We sell country furniture to order, and customers keep asking for something to fill the narrow wall between two windows. We need a tall narrow cabinet with one door, for household linen, glasses and jars.

1. Volume and cost: 60 a year, at a works cost of no more than €1,200 each, complete.
2. Size: no more than 480 mm wide, 2,100 mm high and 400 mm deep over everything that projects, with the door shut. It must be possible to raise it from lying to standing under a 2,100 mm beam.
3. Mass: no more than 25 kg empty, as two people carry it up narrow stairs.
4. Storage: at least four levels, each at least 230 mm wide and 180 mm deep, with 270 mm clear above. Each bears 10 kg and sags less than 1 mm. Shelves lift out for cleaning.
5. Stability: it stands against a wall with skirting up to 20 mm thick. It must come with a wall fixing that holds a 270 N pull.
6. Door: it locks with a key, opens at least 150 degrees, and comes off without tools for carrying.
7. Abuse: the fully open door must bear 60 N pressing it past its stop, 100 mm from its free edge.
8. Airing: linen must air with the door shut, through at least 0.15 m² of open front. The contents stay hidden, and a 15 mm ball must not pass. Whatever gathers dust there must come off for washing.
9. Climate: houses heated in winter and damp in summer, 35 to 75% relative humidity. Nothing may split, and the door may not stick.
10. Look: French provincial, honey brown with a soft sheen, to stand beside the older pieces that our customers own.

---

**A case for a narrow pier**

The wall space sets the plan. I work inwards from a top 424 mm wide, which leaves a case 340 wide and 250 deep under an overhang of 42. At 1,900 high, the larger diagonal is √(1,900² + 424²) = 1,947 mm, so it can be raised under the 2,100 beam.

The floor's upper face lies at 140 and the top's underside at 1,884. Four loose shelves, 320 apart, make five levels with 305 clear between shelves. Each shelf rests on four steel pins, so it lifts out. Ten kilograms put 25 N on a pin rated at 15 kg.

Such a shape falls over easily. At about 22 kg, with its centre of mass some 110 mm behind the front feet, a pull of 216 × 110 / 1,500 = 16 N at 1.5 m tips it. Depth and ballast can't cure that: a plain box at the brief's limits, 400 deep and 25 kg, still goes at 245 × 200 / 1,500 = 33 N. So a wall strap is part of the product. I buy a webbing kit rated at 1,000 N; its buckle takes up whatever gap the skirting leaves. One loop is screwed through the back into the top back rail, in line with that rail's tenons so that the pull doesn't twist them. At 270 N each tenon, about 330 mm² in section, sees 135 / 330 = 0.4 MPa in shear.

**Wood that moves, in a frame that mustn't**

The look asks for solid hardwood. I choose cherry, which is close to the colour already; beech is cheaper but moves more. I allow 1.1% of movement across the grain in a year, since varnished wood follows the air only part of the way.

Plain board sides would be the simplest. But a board 250 deep moves 250 × 0.011 = 2.8 mm, and rails fixed across it would split it. So each side is a frame: two posts, three rails 22 thick, and two fielded panels that float dry. A panel 178 wide moves 2 mm in all and has 2 mm of room at each edge. Pins at mid-width keep it centred.

Tall rails have the same trouble in their own joints. Where the pegs lie more than 75 mm apart, the rail is quartersawn, glued only round its upper peg, and slides on the lower one in a slotted hole, with 1.2 mm of room each way. The worst is the door's middle rail: its lower mitre is 198 from the glued peg and moves about 198 × 0.5% = 1.0 mm.

The top is two boards, glued to the frieze at the front. At the back, two wooden buttons draw it down and let it slide: about 197 × 1.1% = 2.2 mm, in 3 mm of room. The posts stop 1 mm short, so the top follows the rails.

Back, floor and shelves are plywood. It stays put, costs less than jointed cherry, and hardly shows. The back is 6 mm; at 12 it would add 299 × 1,773 × 6 mm³, about 2 kg, and use up most of the margin on mass.

**A door that breathes, hides and folds back**

A panelled door wouldn't air the linen, and neither would glass. Louvres would, but at 60 a year they mean dozens of small housed slats per door. I use wire netting with gathered cotton behind it. The door has three openings: a shouldered arch, an oval and a rectangle, 174 mm wide at most. Together they make about 0.23 m², of which the wire takes roughly an eighth. The netting is a stock 13 mm mesh with some 12 mm clear. One strip runs the full height behind the frame. Staples would hold it for good, and it has to come off for washing, so it is clamped: by wooden strips down its long edges and by 1.5 mm brass ones, thin enough to lie under the curtain's folds, across its ends. With the curtain off, 32 screws free it. Three fitted pieces would use less wire but need more cutting and more covered ends.

The curtain hangs between two 3 mm brass rods in screw eyes. With a nut off, each rod slides out and the cloth can be washed.

A flush door would show its running gap, and the gap changes with the season. Mine stands 11 mm proud, with a lip that laps 5 mm over the posts and hides a gap of 2.5. The stiles, 36 wide behind their mouldings, move 0.8 mm between them, so the door doesn't bind. The lip is eased by 0.3 at the hinges and the top, so that the door shuts on its lock side.

The hinge axis lies 5.5 mm in front of the case, half the door's projection. At 180 degrees the door's face therefore lands flat on the post. Four bought lift-off hinges sit in two pairs, one near the door's foot and one near its top. The hinges of a pair are 170 apart, which leaves 26 between their finials, so the open door lifts off their 18 mm pins, with 73 mm free under the cornice; shut, it can rise only 2.5.

The door's weight hardly loads the hinges, but the push past the stop does. The door rocks on the post's outer edge, 24 mm from the axis, with the load 155 mm beyond: 60 × 155 / 24 = 390 N. I estimate that a hinge holds about 350 N; but pressed level with a single hinge, the slim stile twists and may leave it nearly all 390. That is why the hinges come in pairs: level with a pair, each takes 195 N if the two share it equally. Small leaves screwed to the front would rely on their screws' grip, so I use flat blades, 2 × 36, that fill blind mortises, with two nails across each. In the door the wood beside the blade takes this load; in the post, where it pulls along the blade, the nails take it in shear, about 100 N each.

A bought surface lock with a 15 mm backset fits behind the 36 mm stile. Its bolt throws 8 mm and enters the post by 5. There is no knob: turned past the keyhole, the key's bit sits behind the front wall of the lock case, and the user pulls on the key. A tassel marks it.

**Sixty a year**

That volume pays for programs and simple jigs, but not for dies or patterns. Posts, rails and panels are routed from planed blanks, so inside corners keep a cutter's radius of 3.2 mm and tenons have round edges to suit routed mortises. The curved feet are cut from two faces of the post itself. The hinge mortises are too narrow and deep for the router; they are drilled as a row of holes in a jig and pared square. The cornice is moulded in lengths and mitred. The long key plate is cut from 2.5 mm brass sheet, rims and all, since a casting would need a pattern; the netting's end strips come from 1.5 mm sheet. Hinges, lock, netting, strap, pegs, pins and nails are bought.

**Putting it together**

Each side is glued up first: rear post, three rails, dry panels, front post, pegs. The cross rails go into one side, the floor slides into its grooves, and the second side closes the case. Then come the top with its buttons, the cornice pressed up against it, the back, the strap, the shelf pins, the shelves and the hinges' lower halves. The door is glued and pegged flat, then takes netting, cover and end strips, lock, the hinges' upper halves, curtain and key plate. Case and door are each varnished between gluing and fitting out, which gives the soft sheen. The door drops onto its pins last, and the key and tassel follow.

**Against the brief**

- Cost: not costed, so the €1,200 isn't shown; materials, bought parts and hours have yet to be priced. Plywood boards, bought fittings, a single netting strip and the sheet brass plate serve it.
- Size: met. 424 wide, 1,900 high, and about 358 deep from tassel to strap buckle, within 480, 2,100 and 400; it can be raised under the beam.
- Mass: met by estimate. 27 litres of cherry at 0.58 kg, 7.7 of plywood at 0.65 kg and 1 kg of fittings give about 22 kg of the 25 allowed.
- Storage: met. Five levels, the tightest 260 wide (the shelves), 200 deep (the floor) and 305 clear, where 230, 180 and 270 are asked. A shelf sags 5 × 100 × 264³ / (384 × 6,000 × 61,300) = 0.07 mm; the floor, even if only its front and rear edges carried it, 5 × 100 × 200³ / (384 × 6,000 × 37,700) = 0.05 mm, against 1 mm.
- Wall fixing: 270 N is met by rating for the kit and by calculation for the tenons, at 0.4 MPa where cherry shears at about 11. In the rail, two screws with 12 mm of full thread pull out at about 2 × 108 × 0.5² × 4 × 12 = 2,600 N. In the wall nothing is shown yet: the plugs' hold has to be worked out for each kind of wall. The screws' hold, in the rail and in the wall, is still to be tested. The cabinet isn't safe without it, and the customer has to fit it, so a warning and fitting instructions must go with each one.
- Door: met. It locks, opens 180 degrees, where 150 would do, and lifts off.
- Push past the stop: met by estimate level with a pair of hinges, not shown elsewhere, and to be tested. A pair of hinges that shares the load equally bears 2 × 350 × 24 / 155 = 108 N where the brief puts the push, a margin of 1.8; one hinge alone would bear only 54 N. Pressed level with one hinge of a pair, or past it at the door's top or foot, the twisting stile leaves that hinge more than half the load, and it holds only while its share stays below 350 / 390 = 90%. The weak spot is the wood in front of each blade, 4.4 mm thick and at most 2.4 at the stile's stepped edge: level with a pair, about 65 N at the door's very edge would split it. A prouder door would thicken that wood but look heavy. This stays open: each hinge's share has to be calculated with the stile's twist, and if one takes 90% or more, the door must stand prouder or its stiles be stiffened. As a falling door can hurt someone, the push has to be tested before release, midway, level with a pair and with each of its hinges, and at the door's top and foot.
- Airing: open area met, about 0.20 m² clear of wire against 0.15; the ball is stopped and the contents are hidden. Air flow through the cotton is to be tested. Washing is met: the curtain comes off, and then the netting, once its strips are unscrewed. Whether the strips keep it taut has to be tested.
- Climate: met by the sums above; a full year is to be tested.
- Look: French provincial in form; the colour is for the buyer to judge, on a varnished sample beside an older piece, as new cherry is paler and darkens in the light.

design.py (build123d, millimetres) builds the pieces and their assembly, and ends with product, the parts list, where each made piece names the folder of its shop programs. Its other words: bodies: what moves as one, the first standing still; joins: how the copies of a body hold; joints: a tree, each at 0 in the pose drawn; holds_by: the pair that keeps a setting, or hand, or load; lifts_off: kept on by its weight, or free to be pulled out; stops: copies that meet at the end of a range; followers: pushed along until they touch; cables: drawn only; order: each copy with the way it comes from, and how far; show: about six seconds of the product at work; slack: loose by nature, but captive; pushed: stays until it is moved on; carries: the load of its use; yearly: how many are made in a year; spec: the ratings, loads, sizes and flows of such a product; turn: leaves its place by turning. Part 1 of 2:

FILE: design.py
"""A tall, narrow bonnetiere in cherry: pegged frames, fielded sides, a coved cornice and a netted, curtained door."""
from collections import namedtuple
from functools import cache
from math import asin, degrees, sqrt

from build123d import *


# Case
WIDTH, DEPTH, HEIGHT = 340, 250, 1900
POST_W, FRONT_POST_D, REAR_POST_D, CORNER_R = 38, 40, 28, 4
FRAME_T = 22  # rails and door
TOP_T, OVERHANG, TOP_R = 16, 42, 2
CASE_H, OPENING, SIDE_SPAN = HEIGHT - TOP_T, WIDTH - 2 * POST_W, DEPTH - FRONT_POST_D - REAR_POST_D
POST_H = CASE_H - 1  # the top lies on the rails, and follows them as they shrink
FOOT_H, REAR_FOOT_D = 96, 22
KNEE = [(0, 0), (2, 22), (-5, 52), (-12, 78), (-6, 98), (0, 122)]  # the foot's outer faces: set-back, height
CALF = [(20, 0), (23, 30), (23, 56), (27, 79)]  # its inner faces
SCALLOP = [(0, 109), (0.1, 101), (0.27, 97), (0.52, 103), (0.76, 109), (0.9, 105), (1, FOOT_H)]  # share of the half span, height
CORNICE_H = 66
CORNICE = [(0, 0, 0), (6, 0, 0), (6, 6, 6), (18, 13, 5), (18, 21, 5), (10, 26, 8), (10, 45, 13), (29, 45, 0),
           (29, 50, 3), (36, 52, 4), (36, 62, 6), (30, CORNICE_H, 0), (0, CORNICE_H, 0)]  # projection, height, corner radius

# Mouldings: a vee quirk, then a bead
QUIRK, SIDE_BEAD, DOOR_BEAD = 4, 6, 10
SIDE_MOULD, DOOR_MOULD = QUIRK + SIDE_BEAD, QUIRK + DOOR_BEAD

# Joinery
TENON_T, TENON_L, STUB_L, TENON_EDGE, FIT = 8, 20, 12, 12, 0.1  # TENON_EDGE: from the outer pegs
TWIN_W, HAUNCH_L = 30, 5  # the oval rail's two tenons, and the tongue between them
GLUED_W, SWELL = 75, 1.2  # a rail whose pegs lie further apart is quartersawn, and slides so far each way at its lower peg and mitres
CORNER_CUT = 3.2  # the radius that the router leaves in an inside corner
PEG_D, PEG_HOLE, PEG_IN = 6, 5.95, 11  # PEG_HOLE: a 15/64 drill, for a driving fit in posts and stiles
PANEL_T, PANEL_SUNK, MARGIN, FIELD_R = 10, 5, 20, 3
GROOVE_W, GROOVE_AT, PANEL_ROOM, PANEL_PIN, PANEL_NOTCH = 6, 9, 2, 6, 2
FLOOR_Z, FLOOR_T, FLOOR_ROOM, HOUSING = 128, 12, 1.2, 6
BACK_T, BACK_LAP = 6, 18
SHELF_T, SHELF_Z, SHELF_FRONT, SHELF_ROOM = 15, (450, 770, 1090, 1410), 25, 2  # SHELF_Z: the pins
PIN_D, PIN_IN, PIN_OUT, PIN_FRONT, PIN_REAR = 5, 7.5, 8.5, 32, 18  # shelf pins 5 x 16
BUTTON_W, BUTTON_L, BUTTON_X, BUTTON_SCREW, BUTTON_ROOM = 30, 45, 70, 22, 3
BUTTON_TONGUE, BUTTON_GROOVE, BUTTON_HEEL, BUTTON_NIP = 8, 10, 8, 1  # BUTTON_GROOVE: as deep as it is wide
PILOT, PILOT_L, TOP_PILOT_L, SCREW_CLEAR, SCREW_HEAD = 2.1, 15.5, 13.5, 3.2, 6  # countersunk wood screws of 3
NAIL_PILOT, NAIL_PILOT_L = 1, 7.5  # brass nails of 1.2

# Door
PROUD, GAP, LIP = 11, 2.5, 7.5  # the lip covers the running gap on three sides
EASE = 0.3  # behind the lip at the hinges and the top, so that the door shuts on its lock side
DOOR_W, DOOR_LOW, DOOR_HIGH, STILE_W = OPENING - 2 * GAP + 2 * LIP, 152, 1745, 36
DOOR_SPAN = DOOR_W - 2 * STILE_W
SIGHT = DOOR_SPAN / 2 - DOOR_MOULD  # half the clear width of the openings
EDGE_STEP, EDGE_SUNK, EDGE_R = 7, 2, 4
ARCH_RISE, ARCH_R = 39, 62
OVAL_Z, OVAL_A, OVAL_B, OVAL_R = 758, 86, 57, 45

# Rails: the span between their shoulders, and the heights of the shoulders' ends and of the pegs
Rail = namedtuple("Rail", "span low high pegs")
SIDE_TOP = Rail(SIDE_SPAN, 1695, CASE_H, (1713, 1792))
SIDE_MIDDLE = Rail(SIDE_SPAN, 694, 820, (713, 801))
SIDE_APRON = Rail(SIDE_SPAN, FOOT_H, 211, (125, 193))
FRIEZE = Rail(OPENING, DOOR_HIGH - LIP + GAP, CASE_H, (1762, 1806))
APRON = Rail(OPENING, FOOT_H, DOOR_LOW - GAP, (127,))
BACK_RAIL_Z, BACK_RAIL_H, BACK_TENON = 110, 45, 26
TOP_RAIL_H, TOP_TENON, STRAP_Z = 80, 44, CASE_H - 50  # the wall strap pulls in line with the top back rail's tenons
ARCH_RAIL = Rail(DOOR_SPAN, 1657, DOOR_HIGH, (1677, 1715))
OVAL_RAIL = Rail(DOOR_SPAN, OVAL_Z - 102, OVAL_Z + 102, (OVAL_Z - 82, OVAL_Z + 82))
BOTTOM_RAIL = Rail(DOOR_SPAN, DOOR_LOW, 190, (175,))
SIDE_RAILS, DOOR_RAILS = (SIDE_APRON, SIDE_MIDDLE, SIDE_TOP), (BOTTOM_RAIL, OVAL_RAIL, ARCH_RAIL)
BACK_W, BACK_H = OPENING + 2 * BACK_LAP, POST_H - BACK_RAIL_Z
BACK_SCREW_X, BACK_SCREW_Z = (OPENING + BACK_LAP) / 2, range(230, POST_H, 312)
TOP_BOARD_W = (DEPTH + OVERHANG) / 2  # two boards, glued edge to edge
BUTTON_Y = DEPTH - BACK_T - FRAME_T - BUTTON_ROOM  # the buttons' shoulders

# Wall strap, against tipping: webbing through two loops, one for the wall, and drawn tight over any skirting
STRAP_W, STRAP_T, STRAP_DROP = 25, 1.2, 200  # STRAP_DROP: from loop to loop, as it hangs unused
LOOP_L, LOOP_W, LOOP_T, LOOP_RISE, LOOP_SCREWS = 60, 12, 2.5, 2.5, (-23, 23)
STRAP_CLEAR, STRAP_HEAD, STRAP_PILOT, STRAP_PILOT_L = 4.2, 8, 2.8, 17.5  # countersunk wood screws of 4

# Netting and curtain
MESH, ROW, PEAK, WIRE, COLUMNS, ROWS = 13.4, 12.5, 4, 0.7, 15, 121
NET_Z, NET_W, NET_H = 186, COLUMNS * MESH, ROWS * ROW
STRIP_X, STRIP_W, STRIP_T, STRIP_PILOT_L = 7 * MESH, 13.6, 6, 10.5
SCREW_ROWS = (4, 12, 20, 28, 34, 58, 66, 74, 82, 90, 98, 106, 114)  # rows of the netting at which a strip is screwed; none in the thin wood beside the oval
END_STRIP_L, END_STRIP_T, END_SCREWS = 172, 1.5, (-5 * MESH, 0, 5 * MESH)
CLOTH, FOLDS, FOLD_R = 0.5, 28, 3.1
HEM, HEM_TAIL = 13, 10  # the side hems lap behind the frame, on the cover strips
FOLDS_W = 2 * FOLDS * FOLD_R
EYE_X, EYE_Z, EYE_D, EYE_WIRE, EYE_H, EYE_PILOT, EYE_PILOT_L = 117, (165, 1725), 4, 2, 6.4, 1.3, 6.2  # screw eyes 2 x 8
ROD_D, ROD_END, ROD_THREAD, HOOK_R, HOOK_L = 3, EYE_X + 4, 6, 4.5, 4
ROD_Z = [z + s * (EYE_D - ROD_D) / 2 for z, s in zip(EYE_Z, (1, -1))]  # the curtain draws the rods toward each other
POCKET_L, POCKET_R, POCKET_TAIL, SEAM = 2 * EYE_X - EYE_WIRE, FOLD_R + CLOTH / 2, 18, 10  # it fills the rod from eye to eye
CURTAIN_END = POCKET_R - ROD_D / 2 + POCKET_TAIL - SEAM  # from the rod
CURTAIN_H = ROD_Z[1] - ROD_Z[0] - 2 * CURTAIN_END
HEM_L = CURTAIN_H - 2 * SEAM

# Fittings
HINGE_X, HINGE_Y, HINGE_Z, BARREL_D, BARREL_L = 142, -PROUD / 2, (322, 492, 1405, 1575), 9, 45  # HINGE_Z: two pairs, with room between finials for the door to lift off
FINIAL = [(0, 0), (2, 0), (2, 2), (3.8, 4), (3.8, 7), (1.6, 10), (2.8, 14), (2.6, 19), (1.2, 25), (0, 27)]  # radius, height
HINGE_PIN_D, HINGE_PIN_L, SWING = 5, 18, 180
BLADE_T, BLADE_H, BLADE_L, BLADE_R = 2, 36, 26, 1  # a fiche's flat blade, from its axis
BLADE_MORTISE_W, BLADE_MORTISE_H, BLADE_POINT = BLADE_T + FIT, BLADE_H + FIT, 0.6  # BLADE_POINT: of the drill that starts the chisel
BLADE_NAIL_AT, BLADE_NAILS, BLADE_HOLE = 21, (BARREL_L / 2 - 8, BARREL_L / 2 + 8), 3
BLADE_NAIL_D, BLADE_NAIL_L, BLADE_NAIL_TIP, BLADE_PILOT, BLADE_PILOT_L = 2.5, 20, 0.5, 2.1, 19.8  # through the blade, into the far cheek
KEY_X, KEY_Z, KEY_D, BIT_R, BIT_T, BOW_AT, BOW_R = -114, 740, 5, 8, 2, 66, 12  # BOW_AT: from the door's back
BACKSET, LOCK_W, LOCK_T, LOCK_H, LOCK_PLATE, LOCK_SCREW, THROW = 15, 27, 9, 40, 1.5, 26, 8  # the case lies 0.5 inside the door's edge
BOLT_T, BOLT_H, BOLT_UP = 4, 10, 5.5
TALON = 2 * sqrt(BIT_R**2 - BOLT_UP**2) - THROW + 0.05
KEY_STOP = degrees(asin(BOLT_UP / BIT_R) - asin(BIT_T / 2 / BIT_R))  # the bit's rise when it comes round to the bolt's underside
PLATE_T, PLATE_HOLE, PLATE_NAILS, SCROLL_R = 1.5, 1.5, (-149, -40, 40, 149), 1
LOBES = [(0, 12, 17), (27, 12, 14), (51, 10, 12), (72, 12, 11), (88, 8, 9), (111, 7, 19), (134, 4.5, 7), (143, 8, 6), (151, 4, 8)]  # the escutcheon: height, half width, half length
FRETS = [(0, 28, 7, 8), (0, 51, 5, 6.5), (-6.5, 72, 2.5, 5.5), (6.5, 72, 2.5, 5.5), (0, 87, 3.5, 4), (0, 111, 3, 13), (0, 141, 2.5, 2.5)]
SCROLLS = [(0, 0, 8, 12)] + [(x, s * y, a + 1.3 * SCROLL_R, b + 1.3 * SCROLL_R) for x, y, a, b in FRETS for s in (-1, 1)]  # raised round the keyhole and each fret
TASSEL_Y, TASSEL_DROP, POMPOM_D = FRAME_T - PROUD - BOW_AT - BOW_R, 19, 23

LOW, BOARD = (Align.CENTER, Align.MIN), (Align.CENTER, Align.MIN, Align.MAX)
UP, DOWN = (Align.CENTER, Align.CENTER, Align.MIN), (Align.CENTER, Align.CENTER, Align.MAX)


# Frame members lie with their show face on z = 0, and y runs up the cabinet.
def slides(rail):
    return rail.pegs[-1] - rail.pegs[0] > GLUED_W


def openings(rails):
    """Where an upright's mouldings begin and end; they stop short of a rail that slides, so that its mitres have room."""
    return [(below.high, above.low - SWELL * slides(above)) for below, above in zip(rails, rails[1:])]


def tenons_of(rail):
    """Each tenon's height, width and length."""
    middle, apart = (rail.pegs[0] + rail.pegs[-1]) / 2, rail.pegs[-1] - rail.pegs[0]
    if rail == OVAL_RAIL:
        return [(middle, apart, HAUNCH_L), *[(z, TWIN_W, TENON_L) for z in rail.pegs]]
    return [(middle, apart + 2 * TENON_EDGE, TENON_L)]


def mortise(plane, height, width, length, play=FIT):
    """The room for a tenon; the plane lies on the joint, its normal into the wood."""
    with BuildPart() as room:
        with BuildSketch(plane), Locations((0, height)):
            SlotOverall(width + 2 * play, TENON_T, rotation=90)
        extrude(amount=length + 1)
    return room.part


def mortises(plane, rails):
    return [mortise(plane, *tenon, SWELL if slides(r) else FIT) for r in rails for tenon in tenons_of(r)]


def tenons(span, height, width, length):
    """A round-edged tenon at each end of a rail."""
    with BuildPart() as pair:
        with BuildSketch(Plane.YZ), Locations((height, -FRAME_T / 2)):
            SlotOverall(width, TENON_T - 2 * FIT)
        extrude(amount=span / 2 + length, both=True)
    return pair.part


def bead(path, radius):
    """What the quirk and bead cutters take from the edge of an opening; the wood lies left of the path."""
    across = Plane(path @ 0, x_dir=Vector(0, 0, 1).cross(path % 0), z_dir=path % 0)
    with BuildPart() as waste:
        with BuildSketch(across):
            with BuildLine():
                Polyline((radius, 0), (radius + QUIRK / 2, -QUIRK / 2), (radius + QUIRK + 0.5, 0.5), (-1, 0.5), (-1, -radius), (0, -radius))
                RadiusArc((0, -radius), (radius, 0), radius)
            make_face()
        sweep(path=path)
    return waste.part


def moulding(length, radius, grooved=False):
    """A beaded edge with mitred ends, standing on y = 0."""
    width = QUIRK + radius
    with BuildPart() as edge:
        with BuildSketch():
            Trapezoid(length, width, 45, align=LOW)
        extrude(amount=-FRAME_T)
        add(bead(Edge.make_line((length, width), (-length, width)), radius), mode=Mode.SUBTRACT)
        if grooved:
            with Locations((0, 0, -GROOVE_AT)):
                Box(length, width, GROOVE_W, align=BOARD, mode=Mode.SUBTRACT)
    return edge.part


def panel_edge():
    """A side rail's moulding; a pin through the middle of its back lip keeps the panel centred."""
    with BuildPart() as edge:
        add(moulding(SIDE_SPAN, SIDE_BEAD, True))
        with Locations((0, PANEL_PIN, -FRAME_T)):
            Hole(NAIL_PILOT / 2, NAIL_PILOT_L)
    return edge.part


def pegged(rail):
    """A plain rail with its tenons, from y = 0 at the foot of its shoulders."""
    holes = [[(s * (rail.span / 2 + PEG_IN), z - rail.low) for s in (-1, 1)] for z in rail.pegs]
    with BuildPart() as board:
        Box(rail.span, rail.high - rail.low, FRAME_T, align=BOARD)
        add([tenons(rail.span, z - rail.low, width, length) for z, width, length in tenons_of(rail)])
        if slides(rail):
            with BuildSketch(), Locations(*holes.pop(0)):
                SlotCenterToCenter(2 * SWELL, PEG_D, rotation=90)
            extrude(amount=-FRAME_T, mode=Mode.SUBTRACT)
        with Locations(*sum(holes, [])):
            Hole(PEG_D / 2)
    return board.part


def housing(span, height):
    """The groove in a rail's back that takes the floor's edge."""
    with BuildPart() as groove, Locations((0, height, HOUSING - FRAME_T)):
        Box(span, FLOOR_T + 2 * FIT, HOUSING, align=BOARD)
    return groove.part


def scalloped(rail):
    """An apron: two ogees that meet in a cusp, and the floor's groove behind."""
    half = [(k * rail.span / 2, z - rail.low) for k, z in SCALLOP]
    with BuildPart() as apron:
        add(pegged(rail))
        with BuildSketch() as waste:
            with BuildLine():
                Spline(half)
                mirror(about=Plane.YZ)
                Line((-rail.span / 2, 0), half[-1])
            make_face()
            fillet(waste.vertices().sort_by(Axis.Y)[-1], CORNER_CUT)  # the cusp keeps the cutter's radius
        extrude(amount=FRAME_T, both=True, mode=Mode.SUBTRACT)
        add(housing(rail.span, FLOOR_Z - rail.low), mode=Mode.SUBTRACT)
    return apron.part


def make_side_top_rail():
    with BuildPart() as rail:
        add(pegged(SIDE_TOP))
        add(panel_edge(), rotation=(0, 0, 180))
    return rail.part


def make_side_middle_rail():
    with BuildPart() as rail:
        add(pegged(SIDE_MIDDLE))
        with Locations(Rot(0, 0, 180), Pos(0, SIDE_MIDDLE.high - SIDE_MIDDLE.low)):
            add(panel_edge())
    return rail.part


def make_side_apron():
    with BuildPart() as rail:
        add(scalloped(SIDE_APRON))
        with Locations((0, SIDE_APRON.high - SIDE_APRON.low)):
            add(panel_edge())
    return rail.part


def make_frieze():
    return pegged(FRIEZE)


def make_front_apron():
    return scalloped(APRON)


def make_back_rail():
    # Its groove takes the floor
    with BuildPart() as rail:
        Box(OPENING, BACK_RAIL_H, FRAME_T, align=BOARD)
        add(tenons(OPENING, BACK_RAIL_H / 2, BACK_TENON, STUB_L))
        add(housing(OPENING, FLOOR_Z - BACK_RAIL_Z), mode=Mode.SUBTRACT)
    return rail.part


def make_top_back_rail():
    # Its groove takes the top's buttons, and the wall strap is screwed to it through the back
    height = STRAP_Z - CASE_H + TOP_RAIL_H
    with BuildPart() as rail:
        Box(OPENING, TOP_RAIL_H, FRAME_T, align=BOARD)
        add(tenons(OPENING, height, TOP_TENON, TENON_L))
        with Locations((0, TOP_RAIL_H - FRAME_T + BUTTON_TONGUE - BUTTON_GROOVE, BUTTON_GROOVE - FRAME_T)):
            Box(OPENING, BUTTON_GROOVE, BUTTON_GROOVE, align=BOARD, mode=Mode.SUBTRACT)
        with Locations(*[(x, height) for x in LOOP_SCREWS]):
            Hole(STRAP_PILOT / 2, STRAP_PILOT_L)
    return rail.part


def joint_face(x, z=-FRAME_T / 2):
    """A plane on an upright's edge, looking into it."""
    return Plane((x, 0, z), x_dir=(0, 0, 1), z_dir=(-1, 0, 0))


def inner_face(x):
    return Plane((x, 0, -POST_W))


def post(leg, depth, pin_x):
    """What all four posts have: mouldings and grooves for the panels, mortises for the side rails, holes for shelf pins."""
    with BuildPart() as upright:
        add(leg)
        for low, high in openings(SIDE_RAILS):
            with Locations(Location((depth, (low + high) / 2), -90)):
                add(moulding(high - low, SIDE_BEAD, True))
        add(mortises(joint_face(depth), SIDE_RAILS), mode=Mode.SUBTRACT)
        with Locations(*[(depth - PEG_IN, z) for r in SIDE_RAILS for z in r.pegs]):
            Hole(PEG_HOLE / 2, FRAME_T + 1)
        with Locations(*[(pin_x, z, -POST_W) for z in SHELF_Z]):
            Hole(PIN_D / 2, PIN_IN + 2)
    return upright.part


def cabriole(width):
    """One outline of a front post, from its outer face at x = 0."""
    with BuildSketch() as outline:
        with BuildLine():
            Spline(KNEE, tangents=((0.2, 1), (0, 1)))
            Polyline(KNEE[-1], (0, POST_H), (width, POST_H), (width, FOOT_H))
            Spline(*CALF, (width, FOOT_H))
            Line(CALF[0], KNEE[0])
        make_face()
    return outline.sketch


@cache
def front_post():
    with BuildPart() as leg:
        extrude(Plane.XY.offset(-2 * POST_W) * cabriole(FRONT_POST_D), 4 * POST_W, dir=(0, 0, 1))
        extrude(Plane((-2 * POST_W, 0, 0), x_dir=(0, 0, -1), z_dir=(1, 0, 0)) * cabriole(POST_W), 4 * POST_W, dir=(1, 0, 0), mode=Mode.INTERSECT)
        fillet(leg.edges().filter_by(lambda e: all(abs((e @ t).X + (e @ t).Z) < 0.1 and (e @ t).X < PEG_IN for t in (0, 1))), CORNER_R)  # the outer corner
    with BuildPart() as upright:
        add(post(leg.part, FRONT_POST_D, PIN_FRONT))
        add(mortises(inner_face(FRAME_T / 2), (APRON, FRIEZE)), mode=Mode.SUBTRACT)
        with Locations(*[Location((0, z, PEG_IN - POST_W), (0, 90, 0)) for z in APRON.pegs + FRIEZE.pegs]):
            Hole(PEG_HOLE / 2, FRAME_T + 1)
    return upright.part


def blade_cuts(plane, way):
    """The mortises that the hinges' blades fill and bottom in; the plane has the hinges' axis as y and runs along x into the wood."""
    with BuildPart() as cuts, Locations(plane), Locations(*[Location((BLADE_L, z + way * BARREL_L / 2, 0), (0, 90, 0)) for z in HINGE_Z]):
        Box(BLADE_MORTISE_W, BLADE_MORTISE_H, BLADE_L, align=DOWN)
        Cone(BLADE_MORTISE_W / 2, 0, BLADE_POINT, align=UP)
    return cuts.part


def make_hinge_post():
    with BuildPart() as upright:
        add(front_post())
        add(blade_cuts(Plane((HINGE_Y, 0, HINGE_X - WIDTH / 2)), -1), mode=Mode.SUBTRACT)
        with Locations(*[(HINGE_Y + BLADE_NAIL_AT, z - dz, -POST_W) for z in HINGE_Z for dz in BLADE_NAILS]):
            Hole(BLADE_PILOT / 2, BLADE_PILOT_L)
    return upright.part


def make_lock_post():
    with BuildPart() as upright:
        add(mirror(front_post(), Plane.YZ, mode=Mode.PRIVATE))
        with BuildSketch(inner_face(PROUD - FRAME_T - LOCK_T / 2)), Locations((0, KEY_Z + BOLT_UP + BOLT_H / 2)):
            RectangleRounded(BOLT_T + 1.5, BOLT_H + 6, 2.5)  # the bolt's mortise
        extrude(amount=THROW, mode=Mode.SUBTRACT)
    return upright.part


@cache
def make_left_rear_post():
    with BuildPart() as leg:
        with BuildSketch():
            with BuildLine():
                foot = Polyline((REAR_POST_D, FOOT_H), (REAR_POST_D, POST_H), (0, POST_H), (0, 0), (REAR_FOOT_D, 0), (REAR_FOOT_D, FOOT_H - 16))
                TangentArc(foot @ 1, foot @ 0, tangent=(0, 1))
            make_face()
        extrude(amount=POST_W, dir=(0, 0, -1))
    with BuildPart() as upright:
        add(post(leg.part, REAR_POST_D, PIN_REAR))
        for tenon in ((BACK_RAIL_Z + BACK_RAIL_H / 2, BACK_TENON, STUB_L), (STRAP_Z, TOP_TENON, TENON_L)):
            add(mortise(inner_face(BACK_T + FRAME_T / 2), *tenon), mode=Mode.SUBTRACT)
        with Locations((0, 0, BACK_LAP - POST_W)):
            Box(2 * BACK_T, POST_H, BACK_LAP, align=BOARD, mode=Mode.SUBTRACT)  # rebate for the back
        with Locations(*[Location((BACK_T, z, BACK_SCREW_X - WIDTH / 2), (0, 90, 0)) for z in BACK_SCREW_Z]):
            Hole(PILOT / 2, PILOT_L)
    return upright.part


def make_right_rear_post():
    return mirror(make_left_rear_post(), Plane.YZ)

def panel(below, above):
    """A fielded panel that floats in its grooves, from y = 0 at the shoulder of the rail below."""
    height = above.low - below.high
    with BuildPart() as board, Locations((0, height / 2)):
        with Locations((0, 0, PANEL_SUNK - GROOVE_AT - 2 * FIT)):
            Box(SIDE_SPAN - 2 * PANEL_ROOM, height - 2 * PANEL_ROOM, GROOVE_W - 2 * FIT, align=DOWN)
        Box(SIDE_SPAN - 2 * (SIDE_MOULD + MARGIN), height - 2 * (SIDE_MOULD + MARGIN), PANEL_T, align=DOWN)
        fillet(board.edges().group_by(Axis.Z)[-1], FIELD_R)
        with Locations((0, PANEL_PIN - height / 2)):
            Hole(NAIL_PILOT / 2)
        with BuildSketch(), Locations((0, height)):
            SlotCenterToCenter(2 * (PANEL_PIN + SWELL), PANEL_NOTCH, rotation=90)  # the upper pin slides in it with its rail
        extrude(amount=-PANEL_T, mode=Mode.SUBTRACT)
    return board.part


def make_tall_panel():
    return panel(SIDE_MIDDLE, SIDE_TOP)


def make_short_panel():
    return panel(SIDE_APRON, SIDE_MIDDLE)

def make_back():
    with BuildPart() as back:
        Box(BACK_W - 1, BACK_H, BACK_T, align=BOARD)
        with Locations(*[(s * BACK_SCREW_X, z - BACK_RAIL_Z) for s in (-1, 1) for z in BACK_SCREW_Z]):
            CounterSinkHole(SCREW_CLEAR / 2, SCREW_HEAD / 2, counter_sink_angle=90)
        with Locations(*[(x, STRAP_Z - BACK_RAIL_Z) for x in LOOP_SCREWS]):
            Hole(STRAP_CLEAR / 2)
    return back.part


def notched(half_w, front, rear, thickness, room):
    """A board between the sides, notched round the four posts; y is the cabinet's."""
    with BuildPart() as board:
        with BuildSketch() as plan:
            with Locations((0, front)):
                Rectangle(OPENING - 2 * room, rear - front, align=LOW)
            with Locations((0, FRONT_POST_D + room)):
                Rectangle(2 * half_w, SIDE_SPAN - 2 * room, align=LOW)
            fillet([v for v in plan.vertices() if abs(v.X) < OPENING / 2 and front + 1 < v.Y < rear - 1], CORNER_CUT)
        extrude(amount=thickness)
    return board.part


def make_floor():
    tongue = HOUSING - FLOOR_ROOM / 2
    return notched(WIDTH / 2 - FRAME_T + tongue, FRAME_T - tongue, DEPTH - BACK_T - FRAME_T + tongue, FLOOR_T, FLOOR_ROOM)


def make_shelf():
    return notched(WIDTH / 2 - FRAME_T - SHELF_ROOM, SHELF_FRONT, DEPTH - BACK_T - SHELF_ROOM / 2, SHELF_T, SHELF_ROOM)


def cornice(length, mitres):
    """A length of the crown along x, its back on z = 0; mitres: the ends (-1, 1) that are mitred."""
    with BuildPart() as crown:
        with BuildSketch(Plane.ZY) as section:
            Polygon(*[p[:2] for p in CORNICE], align=None)
            for u, h, r in CORNICE:
                if r:
                    fillet(section.vertices().sort_by_distance((u, h, 0))[0], r)
        extrude(amount=length, both=True)
        for end in (-1, 1):
            split(bisect_by=Plane((end * length / 2, 0, 0), z_dir=(-end, 0, end in mitres)))
    return crown.part


def make_front_cornice():
    return cornice(WIDTH, (-1, 1))


def make_left_cornice():
    return cornice(DEPTH, (1,))


def make_right_cornice():
    return cornice(DEPTH, (-1,))


def top_board(front):
    with BuildPart() as board:
        Box(WIDTH + 2 * OVERHANG, TOP_BOARD_W, TOP_T, align=BOARD)
        arrises = board.edges().group_by(Axis.Z)[-1]
        fillet(arrises.sort_by(Axis.Y)[:3] if front else arrises.filter_by(Axis.Y), TOP_R)
    return board.part


def make_front_top_board():
    return top_board(True)


def make_rear_top_board():
    with BuildPart() as board:
        add(top_board(False))
        with Locations(*[(s * BUTTON_X, BUTTON_Y - BUTTON_SCREW + OVERHANG - TOP_BOARD_W, -TOP_T) for s in (-1, 1)]):
            Hole(PILOT / 2, TOP_PILOT_L)
    return board.part


def make_button():
    """It bears on its heel and its tongue alone, so that its screw draws the top down; z = 0 is its underside, y = 0 its shoulder."""
    with BuildPart() as button:
        with Locations((0, -BUTTON_L)):
            Box(BUTTON_W, BUTTON_L, FRAME_T - BUTTON_NIP, align=BOARD)
            Box(BUTTON_W, BUTTON_HEEL, FRAME_T, align=BOARD)
        Box(BUTTON_W, BUTTON_GROOVE, BUTTON_TONGUE, align=BOARD)
        with Locations((0, -BUTTON_SCREW)):
            CounterSinkHole(SCREW_CLEAR / 2, SCREW_HEAD / 2, counter_sink_angle=90)
    return button.part


@cache
def door_edge(clear):
    """The door's outer shape, from y = 0 at its foot: a stepped, rounded lip, so far clear of the case, and the body that enters it."""
    height = DOOR_HIGH - DOOR_LOW
    with BuildPart() as door:
        with Locations((0, 0, -EDGE_SUNK)):
            Box(DOOR_W, height, PROUD - clear - EDGE_SUNK, align=BOARD)
        fillet(door.edges().group_by(Axis.Z)[-1], EDGE_R)
        with Locations((0, EDGE_STEP)):
            Box(DOOR_W - 2 * EDGE_STEP, height - 2 * EDGE_STEP, EDGE_SUNK, align=BOARD)
        with Locations((0, 0, clear - PROUD)):
            Box(DOOR_W - 2 * LIP, height - LIP, FRAME_T - PROUD + clear, align=BOARD)
    return door.part


def stile(clear):
    """The left stile, from its outer edge at x = 0 and its foot at y = 0."""
    with BuildPart() as upright:
        Box(STILE_W, DOOR_HIGH - DOOR_LOW, FRAME_T, align=(Align.MIN, Align.MIN, Align.MAX))
        with Locations((DOOR_W / 2, 0)):
            add(door_edge(clear), mode=Mode.INTERSECT)
        for low, high in openings(DOOR_RAILS):
            with Locations(Location((STILE_W, (low + high) / 2 - DOOR_LOW), -90)):
                add(moulding(high - low, DOOR_BEAD))
        with Locations((0, -DOOR_LOW)):
            add(mortises(joint_face(STILE_W), DOOR_RAILS), mode=Mode.SUBTRACT)
            with Locations(*[(STILE_W - PEG_IN, z) for r in DOOR_RAILS for z in r.pegs]):
                Hole(PEG_HOLE / 2)
            with Locations(*[(DOOR_W / 2 - EYE_X, z, -FRAME_T) for z in EYE_Z]):
                Hole(EYE_PILOT / 2, EYE_PILOT_L)
            with Locations(*[(DOOR_W / 2 - STRIP_X, NET_Z + (row + 0.5) * ROW, -FRAME_T) for row in SCREW_ROWS]):
                Hole(PILOT / 2, STRIP_PILOT_L)
    return upright.part


def make_lock_stile():
    with BuildPart() as upright:
        add(stile(0))
        with Locations((DOOR_W / 2 + KEY_X, KEY_Z - DOOR_LOW)):
            with Locations(*[(0, s * LOCK_SCREW, -FRAME_T) for s in (-1, 1)]):
                Hole(PILOT / 2, PILOT_L)
            with Locations(*[(0, y) for y in PLATE_NAILS]):
                Hole(NAIL_PILOT / 2, NAIL_PILOT_L)
        with BuildSketch(), Locations((DOOR_W / 2 + KEY_X, KEY_Z - DOOR_LOW - BIT_R / 2)):
            SlotCenterToCenter(BIT_R, KEY_D + 2, rotation=90)  # way for the key
        extrude(amount=-FRAME_T, mode=Mode.SUBTRACT)
    return upright.part


def make_hinge_stile():
    with BuildPart() as upright:
        add(mirror(stile(EASE), Plane.YZ, mode=Mode.PRIVATE))
        add(blade_cuts(Plane((HINGE_X - DOOR_W / 2, -DOOR_LOW, -PROUD - HINGE_Y), x_dir=(-1, 0, 0), z_dir=(0, 0, -1)), 1), mode=Mode.SUBTRACT)
        with Locations(*[(HINGE_X - BLADE_NAIL_AT - DOOR_W / 2, z + dz - DOOR_LOW, -FRAME_T) for z in HINGE_Z for dz in BLADE_NAILS]):
            Hole(BLADE_PILOT / 2, BLADE_PILOT_L)
    return upright.part


def arch():
    """The shouldered arch: a crown between two reverse arcs."""
    both = (SIGHT**2 + ARCH_RISE**2) / (2 * ARCH_RISE)  # the two radii together
    turn = Vector(SIGHT * ARCH_R / both, ARCH_RISE * (1 - ARCH_R / both) - DOOR_MOULD)
    with BuildLine(mode=Mode.PRIVATE) as line:
        start = Line((-DOOR_SPAN / 2, -DOOR_MOULD), (-SIGHT, -DOOR_MOULD))
        for to in ((-turn.X, turn.Y), turn, (SIGHT, -DOOR_MOULD)):
            start = TangentArc(start @ 1, to, tangent=start % 1)
        Line(start @ 1, (DOOR_SPAN / 2, -DOOR_MOULD))
    return line.wire()


def oval():
    """A four-centred oval, clockwise."""
    ends = OVAL_A - OVAL_R
    crown = (ends**2 + OVAL_B**2 - OVAL_R**2) / (2 * (OVAL_B - OVAL_R))
    turn = Vector(ends, 0) + Vector(ends, crown - OVAL_B).normalized() * OVAL_R
    with BuildLine(mode=Mode.PRIVATE) as line:
        start = TangentArc((-OVAL_A, 0), (-turn.X, turn.Y), tangent=(0, 1))
        for to in (turn, (turn.X, -turn.Y), -turn, (-OVAL_A, 0)):
            start = TangentArc(start @ 1, to, tangent=start % 1)
    return line.wire()


def make_arch_rail():
    with BuildPart() as rail:
        add(pegged(ARCH_RAIL))
        with BuildSketch():
            Trapezoid(DOOR_SPAN, DOOR_MOULD, 45, align=LOW, rotation=180)
        extrude(amount=-FRAME_T)
        with Locations((0, DOOR_LOW - ARCH_RAIL.low)):
            add(door_edge(EASE), mode=Mode.INTERSECT)
        with BuildSketch():
            with BuildLine():
                add(arch().edges().filter_by(GeomType.CIRCLE))
                Line((-SIGHT, -DOOR_MOULD), (SIGHT, -DOOR_MOULD))
            make_face()
        extrude(amount=FRAME_T, both=True, mode=Mode.SUBTRACT)
        add(bead(arch(), DOOR_BEAD), mode=Mode.SUBTRACT)
        with Locations(*[(x, NET_Z + NET_H - ROW / 2 - ARCH_RAIL.low, -FRAME_T) for x in END_SCREWS]):
            Hole(PILOT / 2, PILOT_L)
    return rail.part


def make_oval_rail():
    half = OVAL_Z - OVAL_RAIL.low
    with BuildPart() as rail:
        add(pegged(OVAL_RAIL))
        with Locations(Rot(0, 0, 180), Pos(0, 2 * half)):
            add(moulding(DOOR_SPAN, DOOR_BEAD))
        with BuildSketch(), Locations((0, half)):
            add(Face(oval()))
        extrude(amount=FRAME_T, both=True, mode=Mode.SUBTRACT)
        with Locations((0, half)):
            add(bead(oval(), DOOR_BEAD), mode=Mode.SUBTRACT)
    return rail.part


def make_bottom_rail():
    with BuildPart() as rail:
        add(pegged(BOTTOM_RAIL))
        with Locations((0, BOTTOM_RAIL.high - BOTTOM_RAIL.low)):
            add(moulding(DOOR_SPAN, DOOR_BEAD))
        add(door_edge(EASE), mode=Mode.INTERSECT)
        with Locations(*[(x, NET_Z + ROW / 2 - DOOR_LOW, -FRAME_T) for x in END_SCREWS]):
            Hole(PILOT / 2, PILOT_L)
    return rail.part


def make_cover_strip():
    """It clamps and hides one long edge of the netting."""
    with BuildPart() as strip:
        Box(STRIP_W, NET_H, STRIP_T, align=BOARD)
        with Locations(*[Location((0, (row + 0.5) * ROW, -STRIP_T), (180, 0, 0)) for row in SCREW_ROWS]):
            CounterSinkHole(SCREW_CLEAR / 2, SCREW_HEAD / 2, counter_sink_angle=90)
    return strip.part


def make_end_strip():
    """It clamps one end of the netting, and is thin enough to lie under the curtain's folds."""
    with BuildPart() as strip:
        Box(END_STRIP_L, ROW, END_STRIP_T, align=BOARD)
        with Locations(*[Location((x, ROW / 2, -END_STRIP_T), (180, 0, 0)) for x in END_SCREWS]):
            CounterSinkHole(SCREW_CLEAR / 2, SCREW_HEAD / 2, counter_sink_angle=90)
    return strip.part


def make_netting():
    """Hexagonal netting, twisted double on the upright sides."""
    a, b, edge = MESH / 2 - 0.8 * WIRE, (ROW + PEAK) / 2 - 0.6 * WIRE, NET_W / 2 - WIRE
    c = b - PEAK * a / (MESH / 2)
    cell = [(0, b), (-a, c), (-a, -c), (0, -b), (a, -c), (a, c)]
    centres = [(k * MESH / 2, (row + 0.5) * ROW) for row in range(ROWS) for k in range(-COLUMNS, COLUMNS + 1) if (k + row) % 2 == 0]
    cells = [[(x + u, y + v) for u, v in cell if abs(x + u) < NET_W / 2 + WIRE and 0 < y + v < NET_H] for x, y in centres]
    holes = [Wire.make_polygon([(min(max(x, -edge), edge), y) for x, y in corners]) for corners in cells]
    return Solid.extrude(Face(Rectangle(NET_W, NET_H, align=LOW).wire(), holes), (0, 0, -WIRE))


def cloth(line, length):
    """Cloth of one section, along z from 0."""
    with BuildPart() as piece:
        with BuildSketch():
            trace(line.edges(), CLOTH)
        extrude(amount=length, dir=(0, 0, 1))
    return piece.part


def make_curtain():
    """Preshrunk cotton, gathered between two flat hems."""
    # The gathers are set as even flutes about y = 0
    with BuildLine() as folds:
        for k in range(FOLDS + 1):
            CenterArc((2 * k * FOLD_R - FOLDS_W / 2, 0), FOLD_R, 180 if k else 90, -(180 if 0 < k < FOLDS else 90) * (-1) ** k)
        for s in (-1, 1):
            Line((s * FOLDS_W / 2, FOLD_R), (s * (FOLDS_W / 2 + HEM), FOLD_R))
    return cloth(folds.line, CURTAIN_H)


def band(inside, tail, length):
    """A tape folded double round the z axis, its tails toward -x."""
    radius = inside + CLOTH / 2
    with BuildLine() as tape:
        CenterArc((0, 0), radius, -90, 180)
        for y in (-radius, radius):
            Line((0, y), (-tail, y))
    return cloth(tape.line, length)


def make_rod_pocket():
    """It is folded over the curtain's gathered end; one seam through both tails holds the gathers and closes it round the rod."""
    return band(POCKET_R, POCKET_TAIL, POCKET_L)


def make_hem_tape():
    # It binds the curtain's side edge, in place of a turned hem
    return band(CLOTH, HEM_TAIL, HEM_L)


def make_curtain_rod():
    """It runs through both screw eyes; one end is bent, and the other is threaded M3 for a dome nut."""
    bent = -EYE_X - HOOK_R - EYE_WIRE / 2
    with BuildPart() as rod:
        with BuildLine(Plane.XZ):
            FilletPolyline((ROD_END, 0), (bent, 0), (bent, -HOOK_R - HOOK_L), radius=HOOK_R)
        with BuildSketch(Plane.YZ.offset(ROD_END)):
            Circle(ROD_D / 2)
        sweep()
    return rod.part


def keyhole(room):
    with BuildSketch() as hole:
        Circle(KEY_D / 2 + room)
        Rectangle(BIT_T + 2 * room, BIT_R + room, align=(Align.CENTER, Align.MAX))
    return hole.sketch


def scrolls():
    return [Edge.make_ellipse(a, b, Plane((x, y, PLATE_T))) for x, y, a, b in SCROLLS]


def make_escutcheon():
    # A long fretted plate, alike above and below the keyhole; its scrolls are plain half-round rims
    with BuildPart() as plate:
        with BuildSketch():
            for y, a, b in LOBES:
                with Locations((0, y)):
                    Ellipse(a, b)
            for x, y, a, b in FRETS:
                with Locations((x, y)):
                    Ellipse(a, b, mode=Mode.SUBTRACT)
            mirror(about=Plane.XZ)
            add(keyhole(0.4), mode=Mode.SUBTRACT)
            with Locations(*[(0, y) for y in PLATE_NAILS]):
                Circle(PLATE_HOLE / 2, mode=Mode.SUBTRACT)
        extrude(amount=PLATE_T)
        for path in scrolls():
            with BuildSketch(Plane(path @ 0, z_dir=path % 0)):
                Circle(SCROLL_R)
            sweep(path=path)
    return plate.part


# Bought fittings
def hinge_half(way):
    """Half a fiche about its pin: barrel, finial, and a flat blade along x; way is 1 above the joint and -1 below."""
    with BuildPart() as half:
        with BuildSketch(Plane.XZ):
            Polygon(*[(r, way * h) for r, h in [(0, 0), (BARREL_D / 2, 0), (BARREL_D / 2, BARREL_L)] + [(r, BARREL_L + h) for r, h in FINIAL[1:]]], align=None)
        revolve()
        with BuildSketch(Plane.XZ) as blade:
            with Locations((BLADE_L / 2, way * BARREL_L / 2)):
                Rectangle(BLADE_L, BLADE_H)
            fillet(blade.vertices().group_by(Axis.X)[-1], BLADE_R)
            with Locations(*[(BLADE_NAIL_AT, way * dz) for dz in BLADE_NAILS]):
                Circle(BLADE_HOLE / 2, mode=Mode.SUBTRACT)
        extrude(amount=BLADE_T / 2, both=True)
    return half.part


def make_hinge_pin_half():
    with BuildPart() as half:
        add(hinge_half(-1))
        Cylinder(HINGE_PIN_D / 2, HINGE_PIN_L, align=UP)
    return half.part


def make_hinge_socket_half():
    with BuildPart() as half:
        add(hinge_half(1))
        Hole(HINGE_PIN_D / 2 + 0.05, HINGE_PIN_L + 2)
    return half.part


def bolt_outline(room=0, way=0):
    """The bolt, withdrawn, with the lug that ends its throw; with room and way, its track in the case."""
    with BuildSketch() as outline:
        with Locations((-BACKSET - way, BOLT_UP - room)):
            Rectangle(LOCK_W + way, BOLT_H + 2 * room, align=Align.MIN)
        with Locations((-way, BOLT_UP + BOLT_H)):
            Rectangle(5 + way, 2 + room, align=Align.MIN)
    return outline.sketch


def make_lock_case():
    with BuildPart() as case:
        with Locations((LOCK_W / 2 - BACKSET, 0)):
            Box(LOCK_W, LOCK_H, LOCK_T, align=DOWN)
            Box(LOCK_W, 2 * LOCK_SCREW + 12, LOCK_PLATE, align=DOWN)
        with BuildSketch(Plane.XY.offset(-LOCK_T / 2)):
            add(bolt_outline(FIT, THROW))
            Circle(BIT_R + 0.5)
        extrude(amount=BOLT_T / 2 + FIT, both=True, mode=Mode.SUBTRACT)
        extrude(keyhole(FIT), -LOCK_T / 2, mode=Mode.SUBTRACT)
        with Locations(*[Location((0, s * LOCK_SCREW, -LOCK_PLATE), (180, 0, 0)) for s in (-1, 1)]):
            CounterSinkHole(SCREW_CLEAR / 2, SCREW_HEAD / 2, counter_sink_angle=90)
    return case.part


def make_lock_bolt():
    with BuildPart() as bolt:
        with BuildSketch(Plane.XY.offset(-LOCK_T / 2)):
            add(bolt_outline())
            with Locations((THROW / 2, 0)):
                Rectangle(TALON, BIT_R + 1, align=LOW, mode=Mode.SUBTRACT)  # the notch that the key's bit drives
        extrude(amount=BOLT_T / 2, both=True)
    return bolt.part


def make_key():
    """In the lock's coordinates, a quarter turn on from the keyhole, so that its bit can pull the door."""
    tip = -(LOCK_T + BOLT_T) / 2
    with BuildPart() as key:
        with Locations((0, 0, tip)):
            Cylinder(KEY_D / 2, BOW_AT - BOW_R - tip, align=UP)
        with BuildSketch(Plane.XY.offset(tip)):
            Rectangle(BIT_R, BIT_T, align=(Align.MIN, Align.CENTER))
            Circle(BIT_R, mode=Mode.INTERSECT)
        extrude(amount=BOLT_T)
        with Locations((0, 0, BOW_AT - BOW_R - 4)):
            Sphere(4)
        with Locations(Location((0, 0, BOW_AT), (90, 0, 0))):
            Torus(BOW_R, 2.2)
    return key.part


def make_tassel():
    """A wound head and two rings of pompoms, from its loop at z = 0."""
    with BuildPart() as tassel:
        Cone(7, 2, 45, align=DOWN)
        for z, radius, count, start in ((-38, 17, 3, 200), (-59, 21, 6, 10)):
            with Locations((0, 0, z)), PolarLocations(radius, count, start):
                Sphere(POMPOM_D / 2)
        with Locations((0, 0, -54)):
            Sphere(POMPOM_D / 2 + 2)
    return tassel.part

def make_screw(length, d=3):
    with BuildPart() as screw:
        with BuildSketch(Plane.XZ):
            Polygon((0, 0), (0, -length), (0.1, -length), (d / 2, 1.2 * d - length), (d / 2, -d / 2), (d, 0), align=None)
        revolve()
    return screw.part


def make_nail(length, d=1.2):
    with BuildPart() as nail:
        with BuildSketch(Plane.XZ):
            with BuildLine():
                shank = Polyline((0, 0.75 * d), (0, -length), (0.05, -length), (d / 2, 1.6 * d - length), (d / 2, 0), (d, 0))
                TangentArc(shank @ 0, shank @ 1, tangent=(1, 0))
            make_face()
        revolve()
    return nail.part


def make_hinge_nail(head=5.8, rim=0.8):
    """Its point is nipped off and the end chamfered, so that its full shank stands in the far cheek."""
    with BuildPart() as nail:
        Cylinder(BLADE_NAIL_D / 2, BLADE_NAIL_L, align=DOWN)
        chamfer(nail.edges().sort_by(Axis.Z)[0], BLADE_NAIL_TIP)
        Cylinder(head / 2, rim, align=UP)
    return nail.part


def make_screw_eye(d=EYE_WIRE, thread=5.6, tip=3.2):
    bend = (EYE_D + d) / 2
    with BuildPart() as screw:
        with Locations((0, 0, EYE_H - bend)):
            Cylinder(d / 2, EYE_H - bend + tip, align=DOWN)
            Sphere(d / 2)
        with Locations((0, 0, tip - thread)):
            Cone(0.15, d / 2, tip, align=DOWN)
        with Locations(Location((0, 0, EYE_H), (90, 0, 0))):
            Torus(bend, d / 2, major_angle=360 - degrees(asin(0.8 * d / bend)), rotation=(0, 0, -90))
    return screw.part


def make_peg():
    """A stock dowel, glued, driven in chamfer first, and cut flush."""
    with BuildPart() as peg:
        Cylinder(PEG_D / 2, FRAME_T, align=DOWN)
        chamfer(peg.edges().sort_by(Axis.Z)[0], 1)
    return peg.part


def make_dome_nut(flats=5.5, thick=2.4, dome=2.6, high=6):
    with BuildPart() as nut:
        with BuildSketch():
            RegularPolygon(flats / 2, 6, major_radius=False)
        extrude(amount=thick)
        Cylinder(dome, high, align=UP)
        fillet(nut.edges().sort_by(Axis.Z)[-1], dome - 0.2)
        Hole(ROD_D / 2, 1.2 * ROD_D)
    return nut.part

def make_strap_loop():
    """A footman loop: a bridge between two screwed feet."""
    with BuildPart() as loop:
        with BuildSketch():
            SlotOverall(LOOP_L, LOOP_W)
        extrude(amount=LOOP_T)
        Box(STRAP_W + 2 + 2 * LOOP_T, LOOP_W, LOOP_RISE + LOOP_T, align=UP)
        Box(STRAP_W + 2, LOOP_W, LOOP_RISE, align=UP, mode=Mode.SUBTRACT)
        with Locations(*[(x, 0, LOOP_T) for x in LOOP_SCREWS]):
            CounterSinkHole(STRAP_CLEAR / 2, STRAP_HEAD / 2, counter_sink_angle=90)
    return loop.part


def make_wall_strap():
    """Webbing round the bridges of both loops, from the upper one."""
    with BuildPart() as strap:
        with BuildSketch(Plane.YZ), Locations((-STRAP_DROP / 2, LOOP_RISE + LOOP_T / 2)):
            RectangleRounded(STRAP_DROP + LOOP_W + 2 * STRAP_T, LOOP_T + 2 * STRAP_T, STRAP_T)
            Rectangle(STRAP_DROP + LOOP_W, LOOP_T, mode=Mode.SUBTRACT)
        extrude(amount=STRAP_W / 2, both=True)
        with Locations((0, -2 * STRAP_W, LOOP_RISE + LOOP_T)):
            Box(STRAP_W + 6, STRAP_W + 6, 4 * STRAP_T, align=UP)
    return strap.part


def make_shelf_pin():
    with BuildPart() as pin:
        with Locations((0, 0, PIN_OUT)):
            Cylinder(PIN_D / 2, PIN_IN + PIN_OUT, align=DOWN)
        Cylinder(3.5, 1.5, align=UP)
    return pin.part


# The faces of the cabinet: x to the right as seen from outside, y up, z outward
def face(x, y, turn):
    return Pos(x, y) * Rot(0, 0, turn) * Rot(90, 0, 0)


FRONT, DOOR, REAR = face(0, 0, 0), face(0, -PROUD, 0), face(0, DEPTH, 180)
LEFT, RIGHT = face(-WIDTH / 2, DEPTH / 2, -90), face(WIDTH / 2, DEPTH / 2, 90)
SIDES = [face(s * WIDTH / 2, FRONT_POST_D + SIDE_SPAN / 2, s * 90) for s in (-1, 1)]
BEHIND = Pos(0, 0, -FRAME_T) * Rot(0, 180, 0)  # from the door's face to its back
LOCK, STRAP = DOOR * Pos(KEY_X, KEY_Z, -FRAME_T), REAR * Pos(0, STRAP_Z)
ROD_Y = FRAME_T - PROUD + EYE_H
PINS = [Pos(s * OPENING / 2, y, z) * Rot(0, -90 * s, 0) for z in SHELF_Z for s in (-1, 1) for y in (PIN_FRONT, DEPTH - PIN_REAR)]
SIDE_PEGS = [side * Pos(s * (SIDE_SPAN / 2 + PEG_IN), z) for side in SIDES for s in (-1, 1) for r in SIDE_RAILS for z in r.pegs]
FRONT_PEGS = [FRONT * Pos(s * (OPENING / 2 + PEG_IN), z) for s in (-1, 1) for z in APRON.pegs + FRIEZE.pegs]
DOOR_PEGS = [DOOR * Pos(s * (DOOR_SPAN / 2 + PEG_IN), z) for s in (-1, 1) for r in DOOR_RAILS for z in r.pegs]
PANEL_PINS = [side * Pos(0, z) * BEHIND for side in SIDES for a, b in zip(SIDE_RAILS, SIDE_RAILS[1:]) for z in (a.high + PANEL_PIN, b.low - PANEL_PIN)]
STRIP_SCREW_AT = [(s * STRIP_X, row, STRIP_T) for s in (-1, 1) for row in SCREW_ROWS]
STRIP_SCREW_AT += [(x, row, END_STRIP_T) for row in (0, ROWS - 1) for x in END_SCREWS]


def on_net(x, row, off):
    return DOOR * Pos(x, NET_Z + (row + 0.5) * ROW, -off) * BEHIND


if __name__ == "__main__":
    top_rail, middle_rail, side_apron, strap_screw = make_side_top_rail(), make_side_middle_rail(), make_side_apron(), make_screw(25, 4)
    tall, short, shelf, loop, button, peg = make_tall_panel(), make_short_panel(), make_shelf(), make_strap_loop(), make_button(), make_peg()
    strip, pocket, rod, nut, eye, pin = make_cover_strip(), make_rod_pocket(), make_curtain_rod(), make_dome_nut(), make_screw_eye(), make_shelf_pin()
    pin_half, socket_half, hinge_nail, end_strip, nail = make_hinge_pin_half(), make_hinge_socket_half(), make_hinge_nail(), make_end_strip(), make_nail(15)
    screw, back_screw, button_screw, short_nail, hem = make_screw(16), make_screw(20), make_screw(35), make_nail(10), make_hem_tape()
    buttons = [Pos(s * BUTTON_X, BUTTON_Y, CASE_H - FRAME_T) * Rot(0, 180, 0) for s in (-1, 1)]
    assembly = Compound(children=[
        LEFT * Pos(DEPTH / 2, 0) * make_lock_post(),  # Lock post-1
        RIGHT * Pos(-DEPTH / 2, 0) * make_hinge_post(),  # Hinge post-1
        LEFT * Pos(-DEPTH / 2, 0) * make_left_rear_post(),  # Left rear post-1
        RIGHT * Pos(DEPTH / 2, 0) * make_right_rear_post(),  # Right rear post-1
        *[side * Pos(0, SIDE_TOP.low) * top_rail for side in SIDES],  # Side top rail
        *[side * Pos(0, SIDE_MIDDLE.low) * middle_rail for side in SIDES],  # Side middle rail
        *[side * Pos(0, SIDE_APRON.low) * side_apron for side in SIDES],  # Side apron
        *[side * Pos(0, SIDE_MIDDLE.high, -PANEL_SUNK) * tall for side in SIDES],  # Tall panel
        *[side * Pos(0, SIDE_APRON.high, -PANEL_SUNK) * short for side in SIDES],  # Short panel
        *[place * nail for place in PANEL_PINS],  # Panel pin
        FRONT * Pos(0, FRIEZE.low) * make_frieze(),  # Frieze-1
        FRONT * Pos(0, APRON.low) * make_front_apron(),  # Front apron-1
        REAR * Pos(0, BACK_RAIL_Z, -BACK_T) * make_back_rail(),  # Back rail-1
        REAR * Pos(0, CASE_H - TOP_RAIL_H, -BACK_T) * make_top_back_rail(),  # Top back rail-1
        Pos(0, 0, FLOOR_Z) * make_floor(),  # Floor-1
        REAR * Pos(0, BACK_RAIL_Z) * make_back(),  # Back-1
        *[REAR * Pos(s * BACK_SCREW_X, z) * back_screw for s in (-1, 1) for z in BACK_SCREW_Z],  # Back screw
        STRAP * make_wall_strap(),  # Wall strap-1
        *[STRAP * Pos(0, -drop) * loop for drop in (0, STRAP_DROP)],  # Strap loop
        *[STRAP * Pos(x, 0, LOOP_T) * strap_screw for x in LOOP_SCREWS],  # Strap screw
        *[place * pin for place in PINS],  # Shelf pin
        *[Pos(0, 0, z + PIN_D / 2) * shelf for z in SHELF_Z],  # Shelf
        FRONT * Pos(0, CASE_H - CORNICE_H) * make_front_cornice(),  # Front cornice-1
        LEFT * Pos(0, CASE_H - CORNICE_H) * make_left_cornice(),  # Left cornice-1
        RIGHT * Pos(0, CASE_H - CORNICE_H) * make_right_cornice(),  # Right cornice-1
        Pos(0, -OVERHANG, HEIGHT) * make_front_top_board(),  # Front top board-1
        Pos(0, TOP_BOARD_W - OVERHANG, HEIGHT) * make_rear_top_board(),  # Rear top board-1
        *[place * button for place in buttons],  # Button
        *[place * Pos(0, -BUTTON_SCREW) * button_screw for place in buttons],  # Button screw
        *[place * peg for place in SIDE_PEGS + FRONT_PEGS + DOOR_PEGS],  # Peg
        DOOR * Pos(-DOOR_W / 2, DOOR_LOW) * make_lock_stile(),  # Lock stile-1
        DOOR * Pos(DOOR_W / 2, DOOR_LOW) * make_hinge_stile(),  # Hinge stile-1
        DOOR * Pos(0, ARCH_RAIL.low) * make_arch_rail(),  # Arch rail-1
        DOOR * Pos(0, OVAL_RAIL.low) * make_oval_rail(),  # Oval rail-1
        DOOR * Pos(0, DOOR_LOW) * make_bottom_rail(),  # Bottom rail-1
        DOOR * Pos(0, NET_Z, -FRAME_T) * make_netting(),  # Netting-1
        *[DOOR * Pos(s * STRIP_X, NET_Z, -FRAME_T - WIRE) * strip for s in (-1, 1)],  # Cover strip
        *[DOOR * Pos(0, z, -FRAME_T - WIRE) * end_strip for z in (NET_Z, NET_Z + NET_H - ROW)],  # End strip
        *[on_net(x, row, WIRE + thick) * screw for x, row, thick in STRIP_SCREW_AT],  # Strip screw
        *[DOOR * Pos(s * EYE_X, z) * BEHIND * Rot(0, 0, 90) * eye for z in EYE_Z for s in (-1, 1)],  # Screw eye
        *[Pos(0, ROD_Y, z) * rod for z in ROD_Z],  # Curtain rod
        *[Pos(EYE_X + EYE_WIRE / 2, ROD_Y, z) * Rot(0, 90, 0) * nut for z in ROD_Z],  # Rod nut
        *[Pos(s * POCKET_L / 2, ROD_Y, z - s * (POCKET_R - ROD_D / 2)) * Rot(0, -90 * s, 0) * pocket for s, z in zip((-1, 1), ROD_Z)],  # Rod pocket
        Pos(0, ROD_Y, ROD_Z[0] + CURTAIN_END) * make_curtain(),  # Curtain-1
        *[Pos(s * (FOLDS_W / 2 + HEM), ROD_Y + FOLD_R - CLOTH / 2, ROD_Z[0] + CURTAIN_END + SEAM) * Rot(0, 0, 90 - 90 * s) * hem for s in (-1, 1)],  # Hem tape
        DOOR * Pos(KEY_X, KEY_Z) * make_escutcheon(),  # Escutcheon-1
        *[DOOR * Pos(KEY_X, KEY_Z + dz, PLATE_T) * short_nail for dz in PLATE_NAILS],  # Escutcheon pin
        LOCK * make_lock_case(),  # Lock case-1
        LOCK * make_lock_bolt(),  # Lock bolt-1
        LOCK * make_key(),  # Key-1
        Pos(KEY_X, TASSEL_Y, KEY_Z - TASSEL_DROP) * make_tassel(),  # Tassel-1
        *[Pos(HINGE_X, HINGE_Y, z) * Rot(0, 0, 90) * pin_half for z in HINGE_Z],  # Hinge pin half
        *[Pos(HINGE_X, HINGE_Y, z) * Rot(0, 0, 180) * socket_half for z in HINGE_Z],  # Hinge socket half
        *[Pos(OPENING / 2, HINGE_Y + BLADE_NAIL_AT, z - dz) * Rot(0, -90, 0) * hinge_nail for z in HINGE_Z for dz in BLADE_NAILS],  # Hinge nail
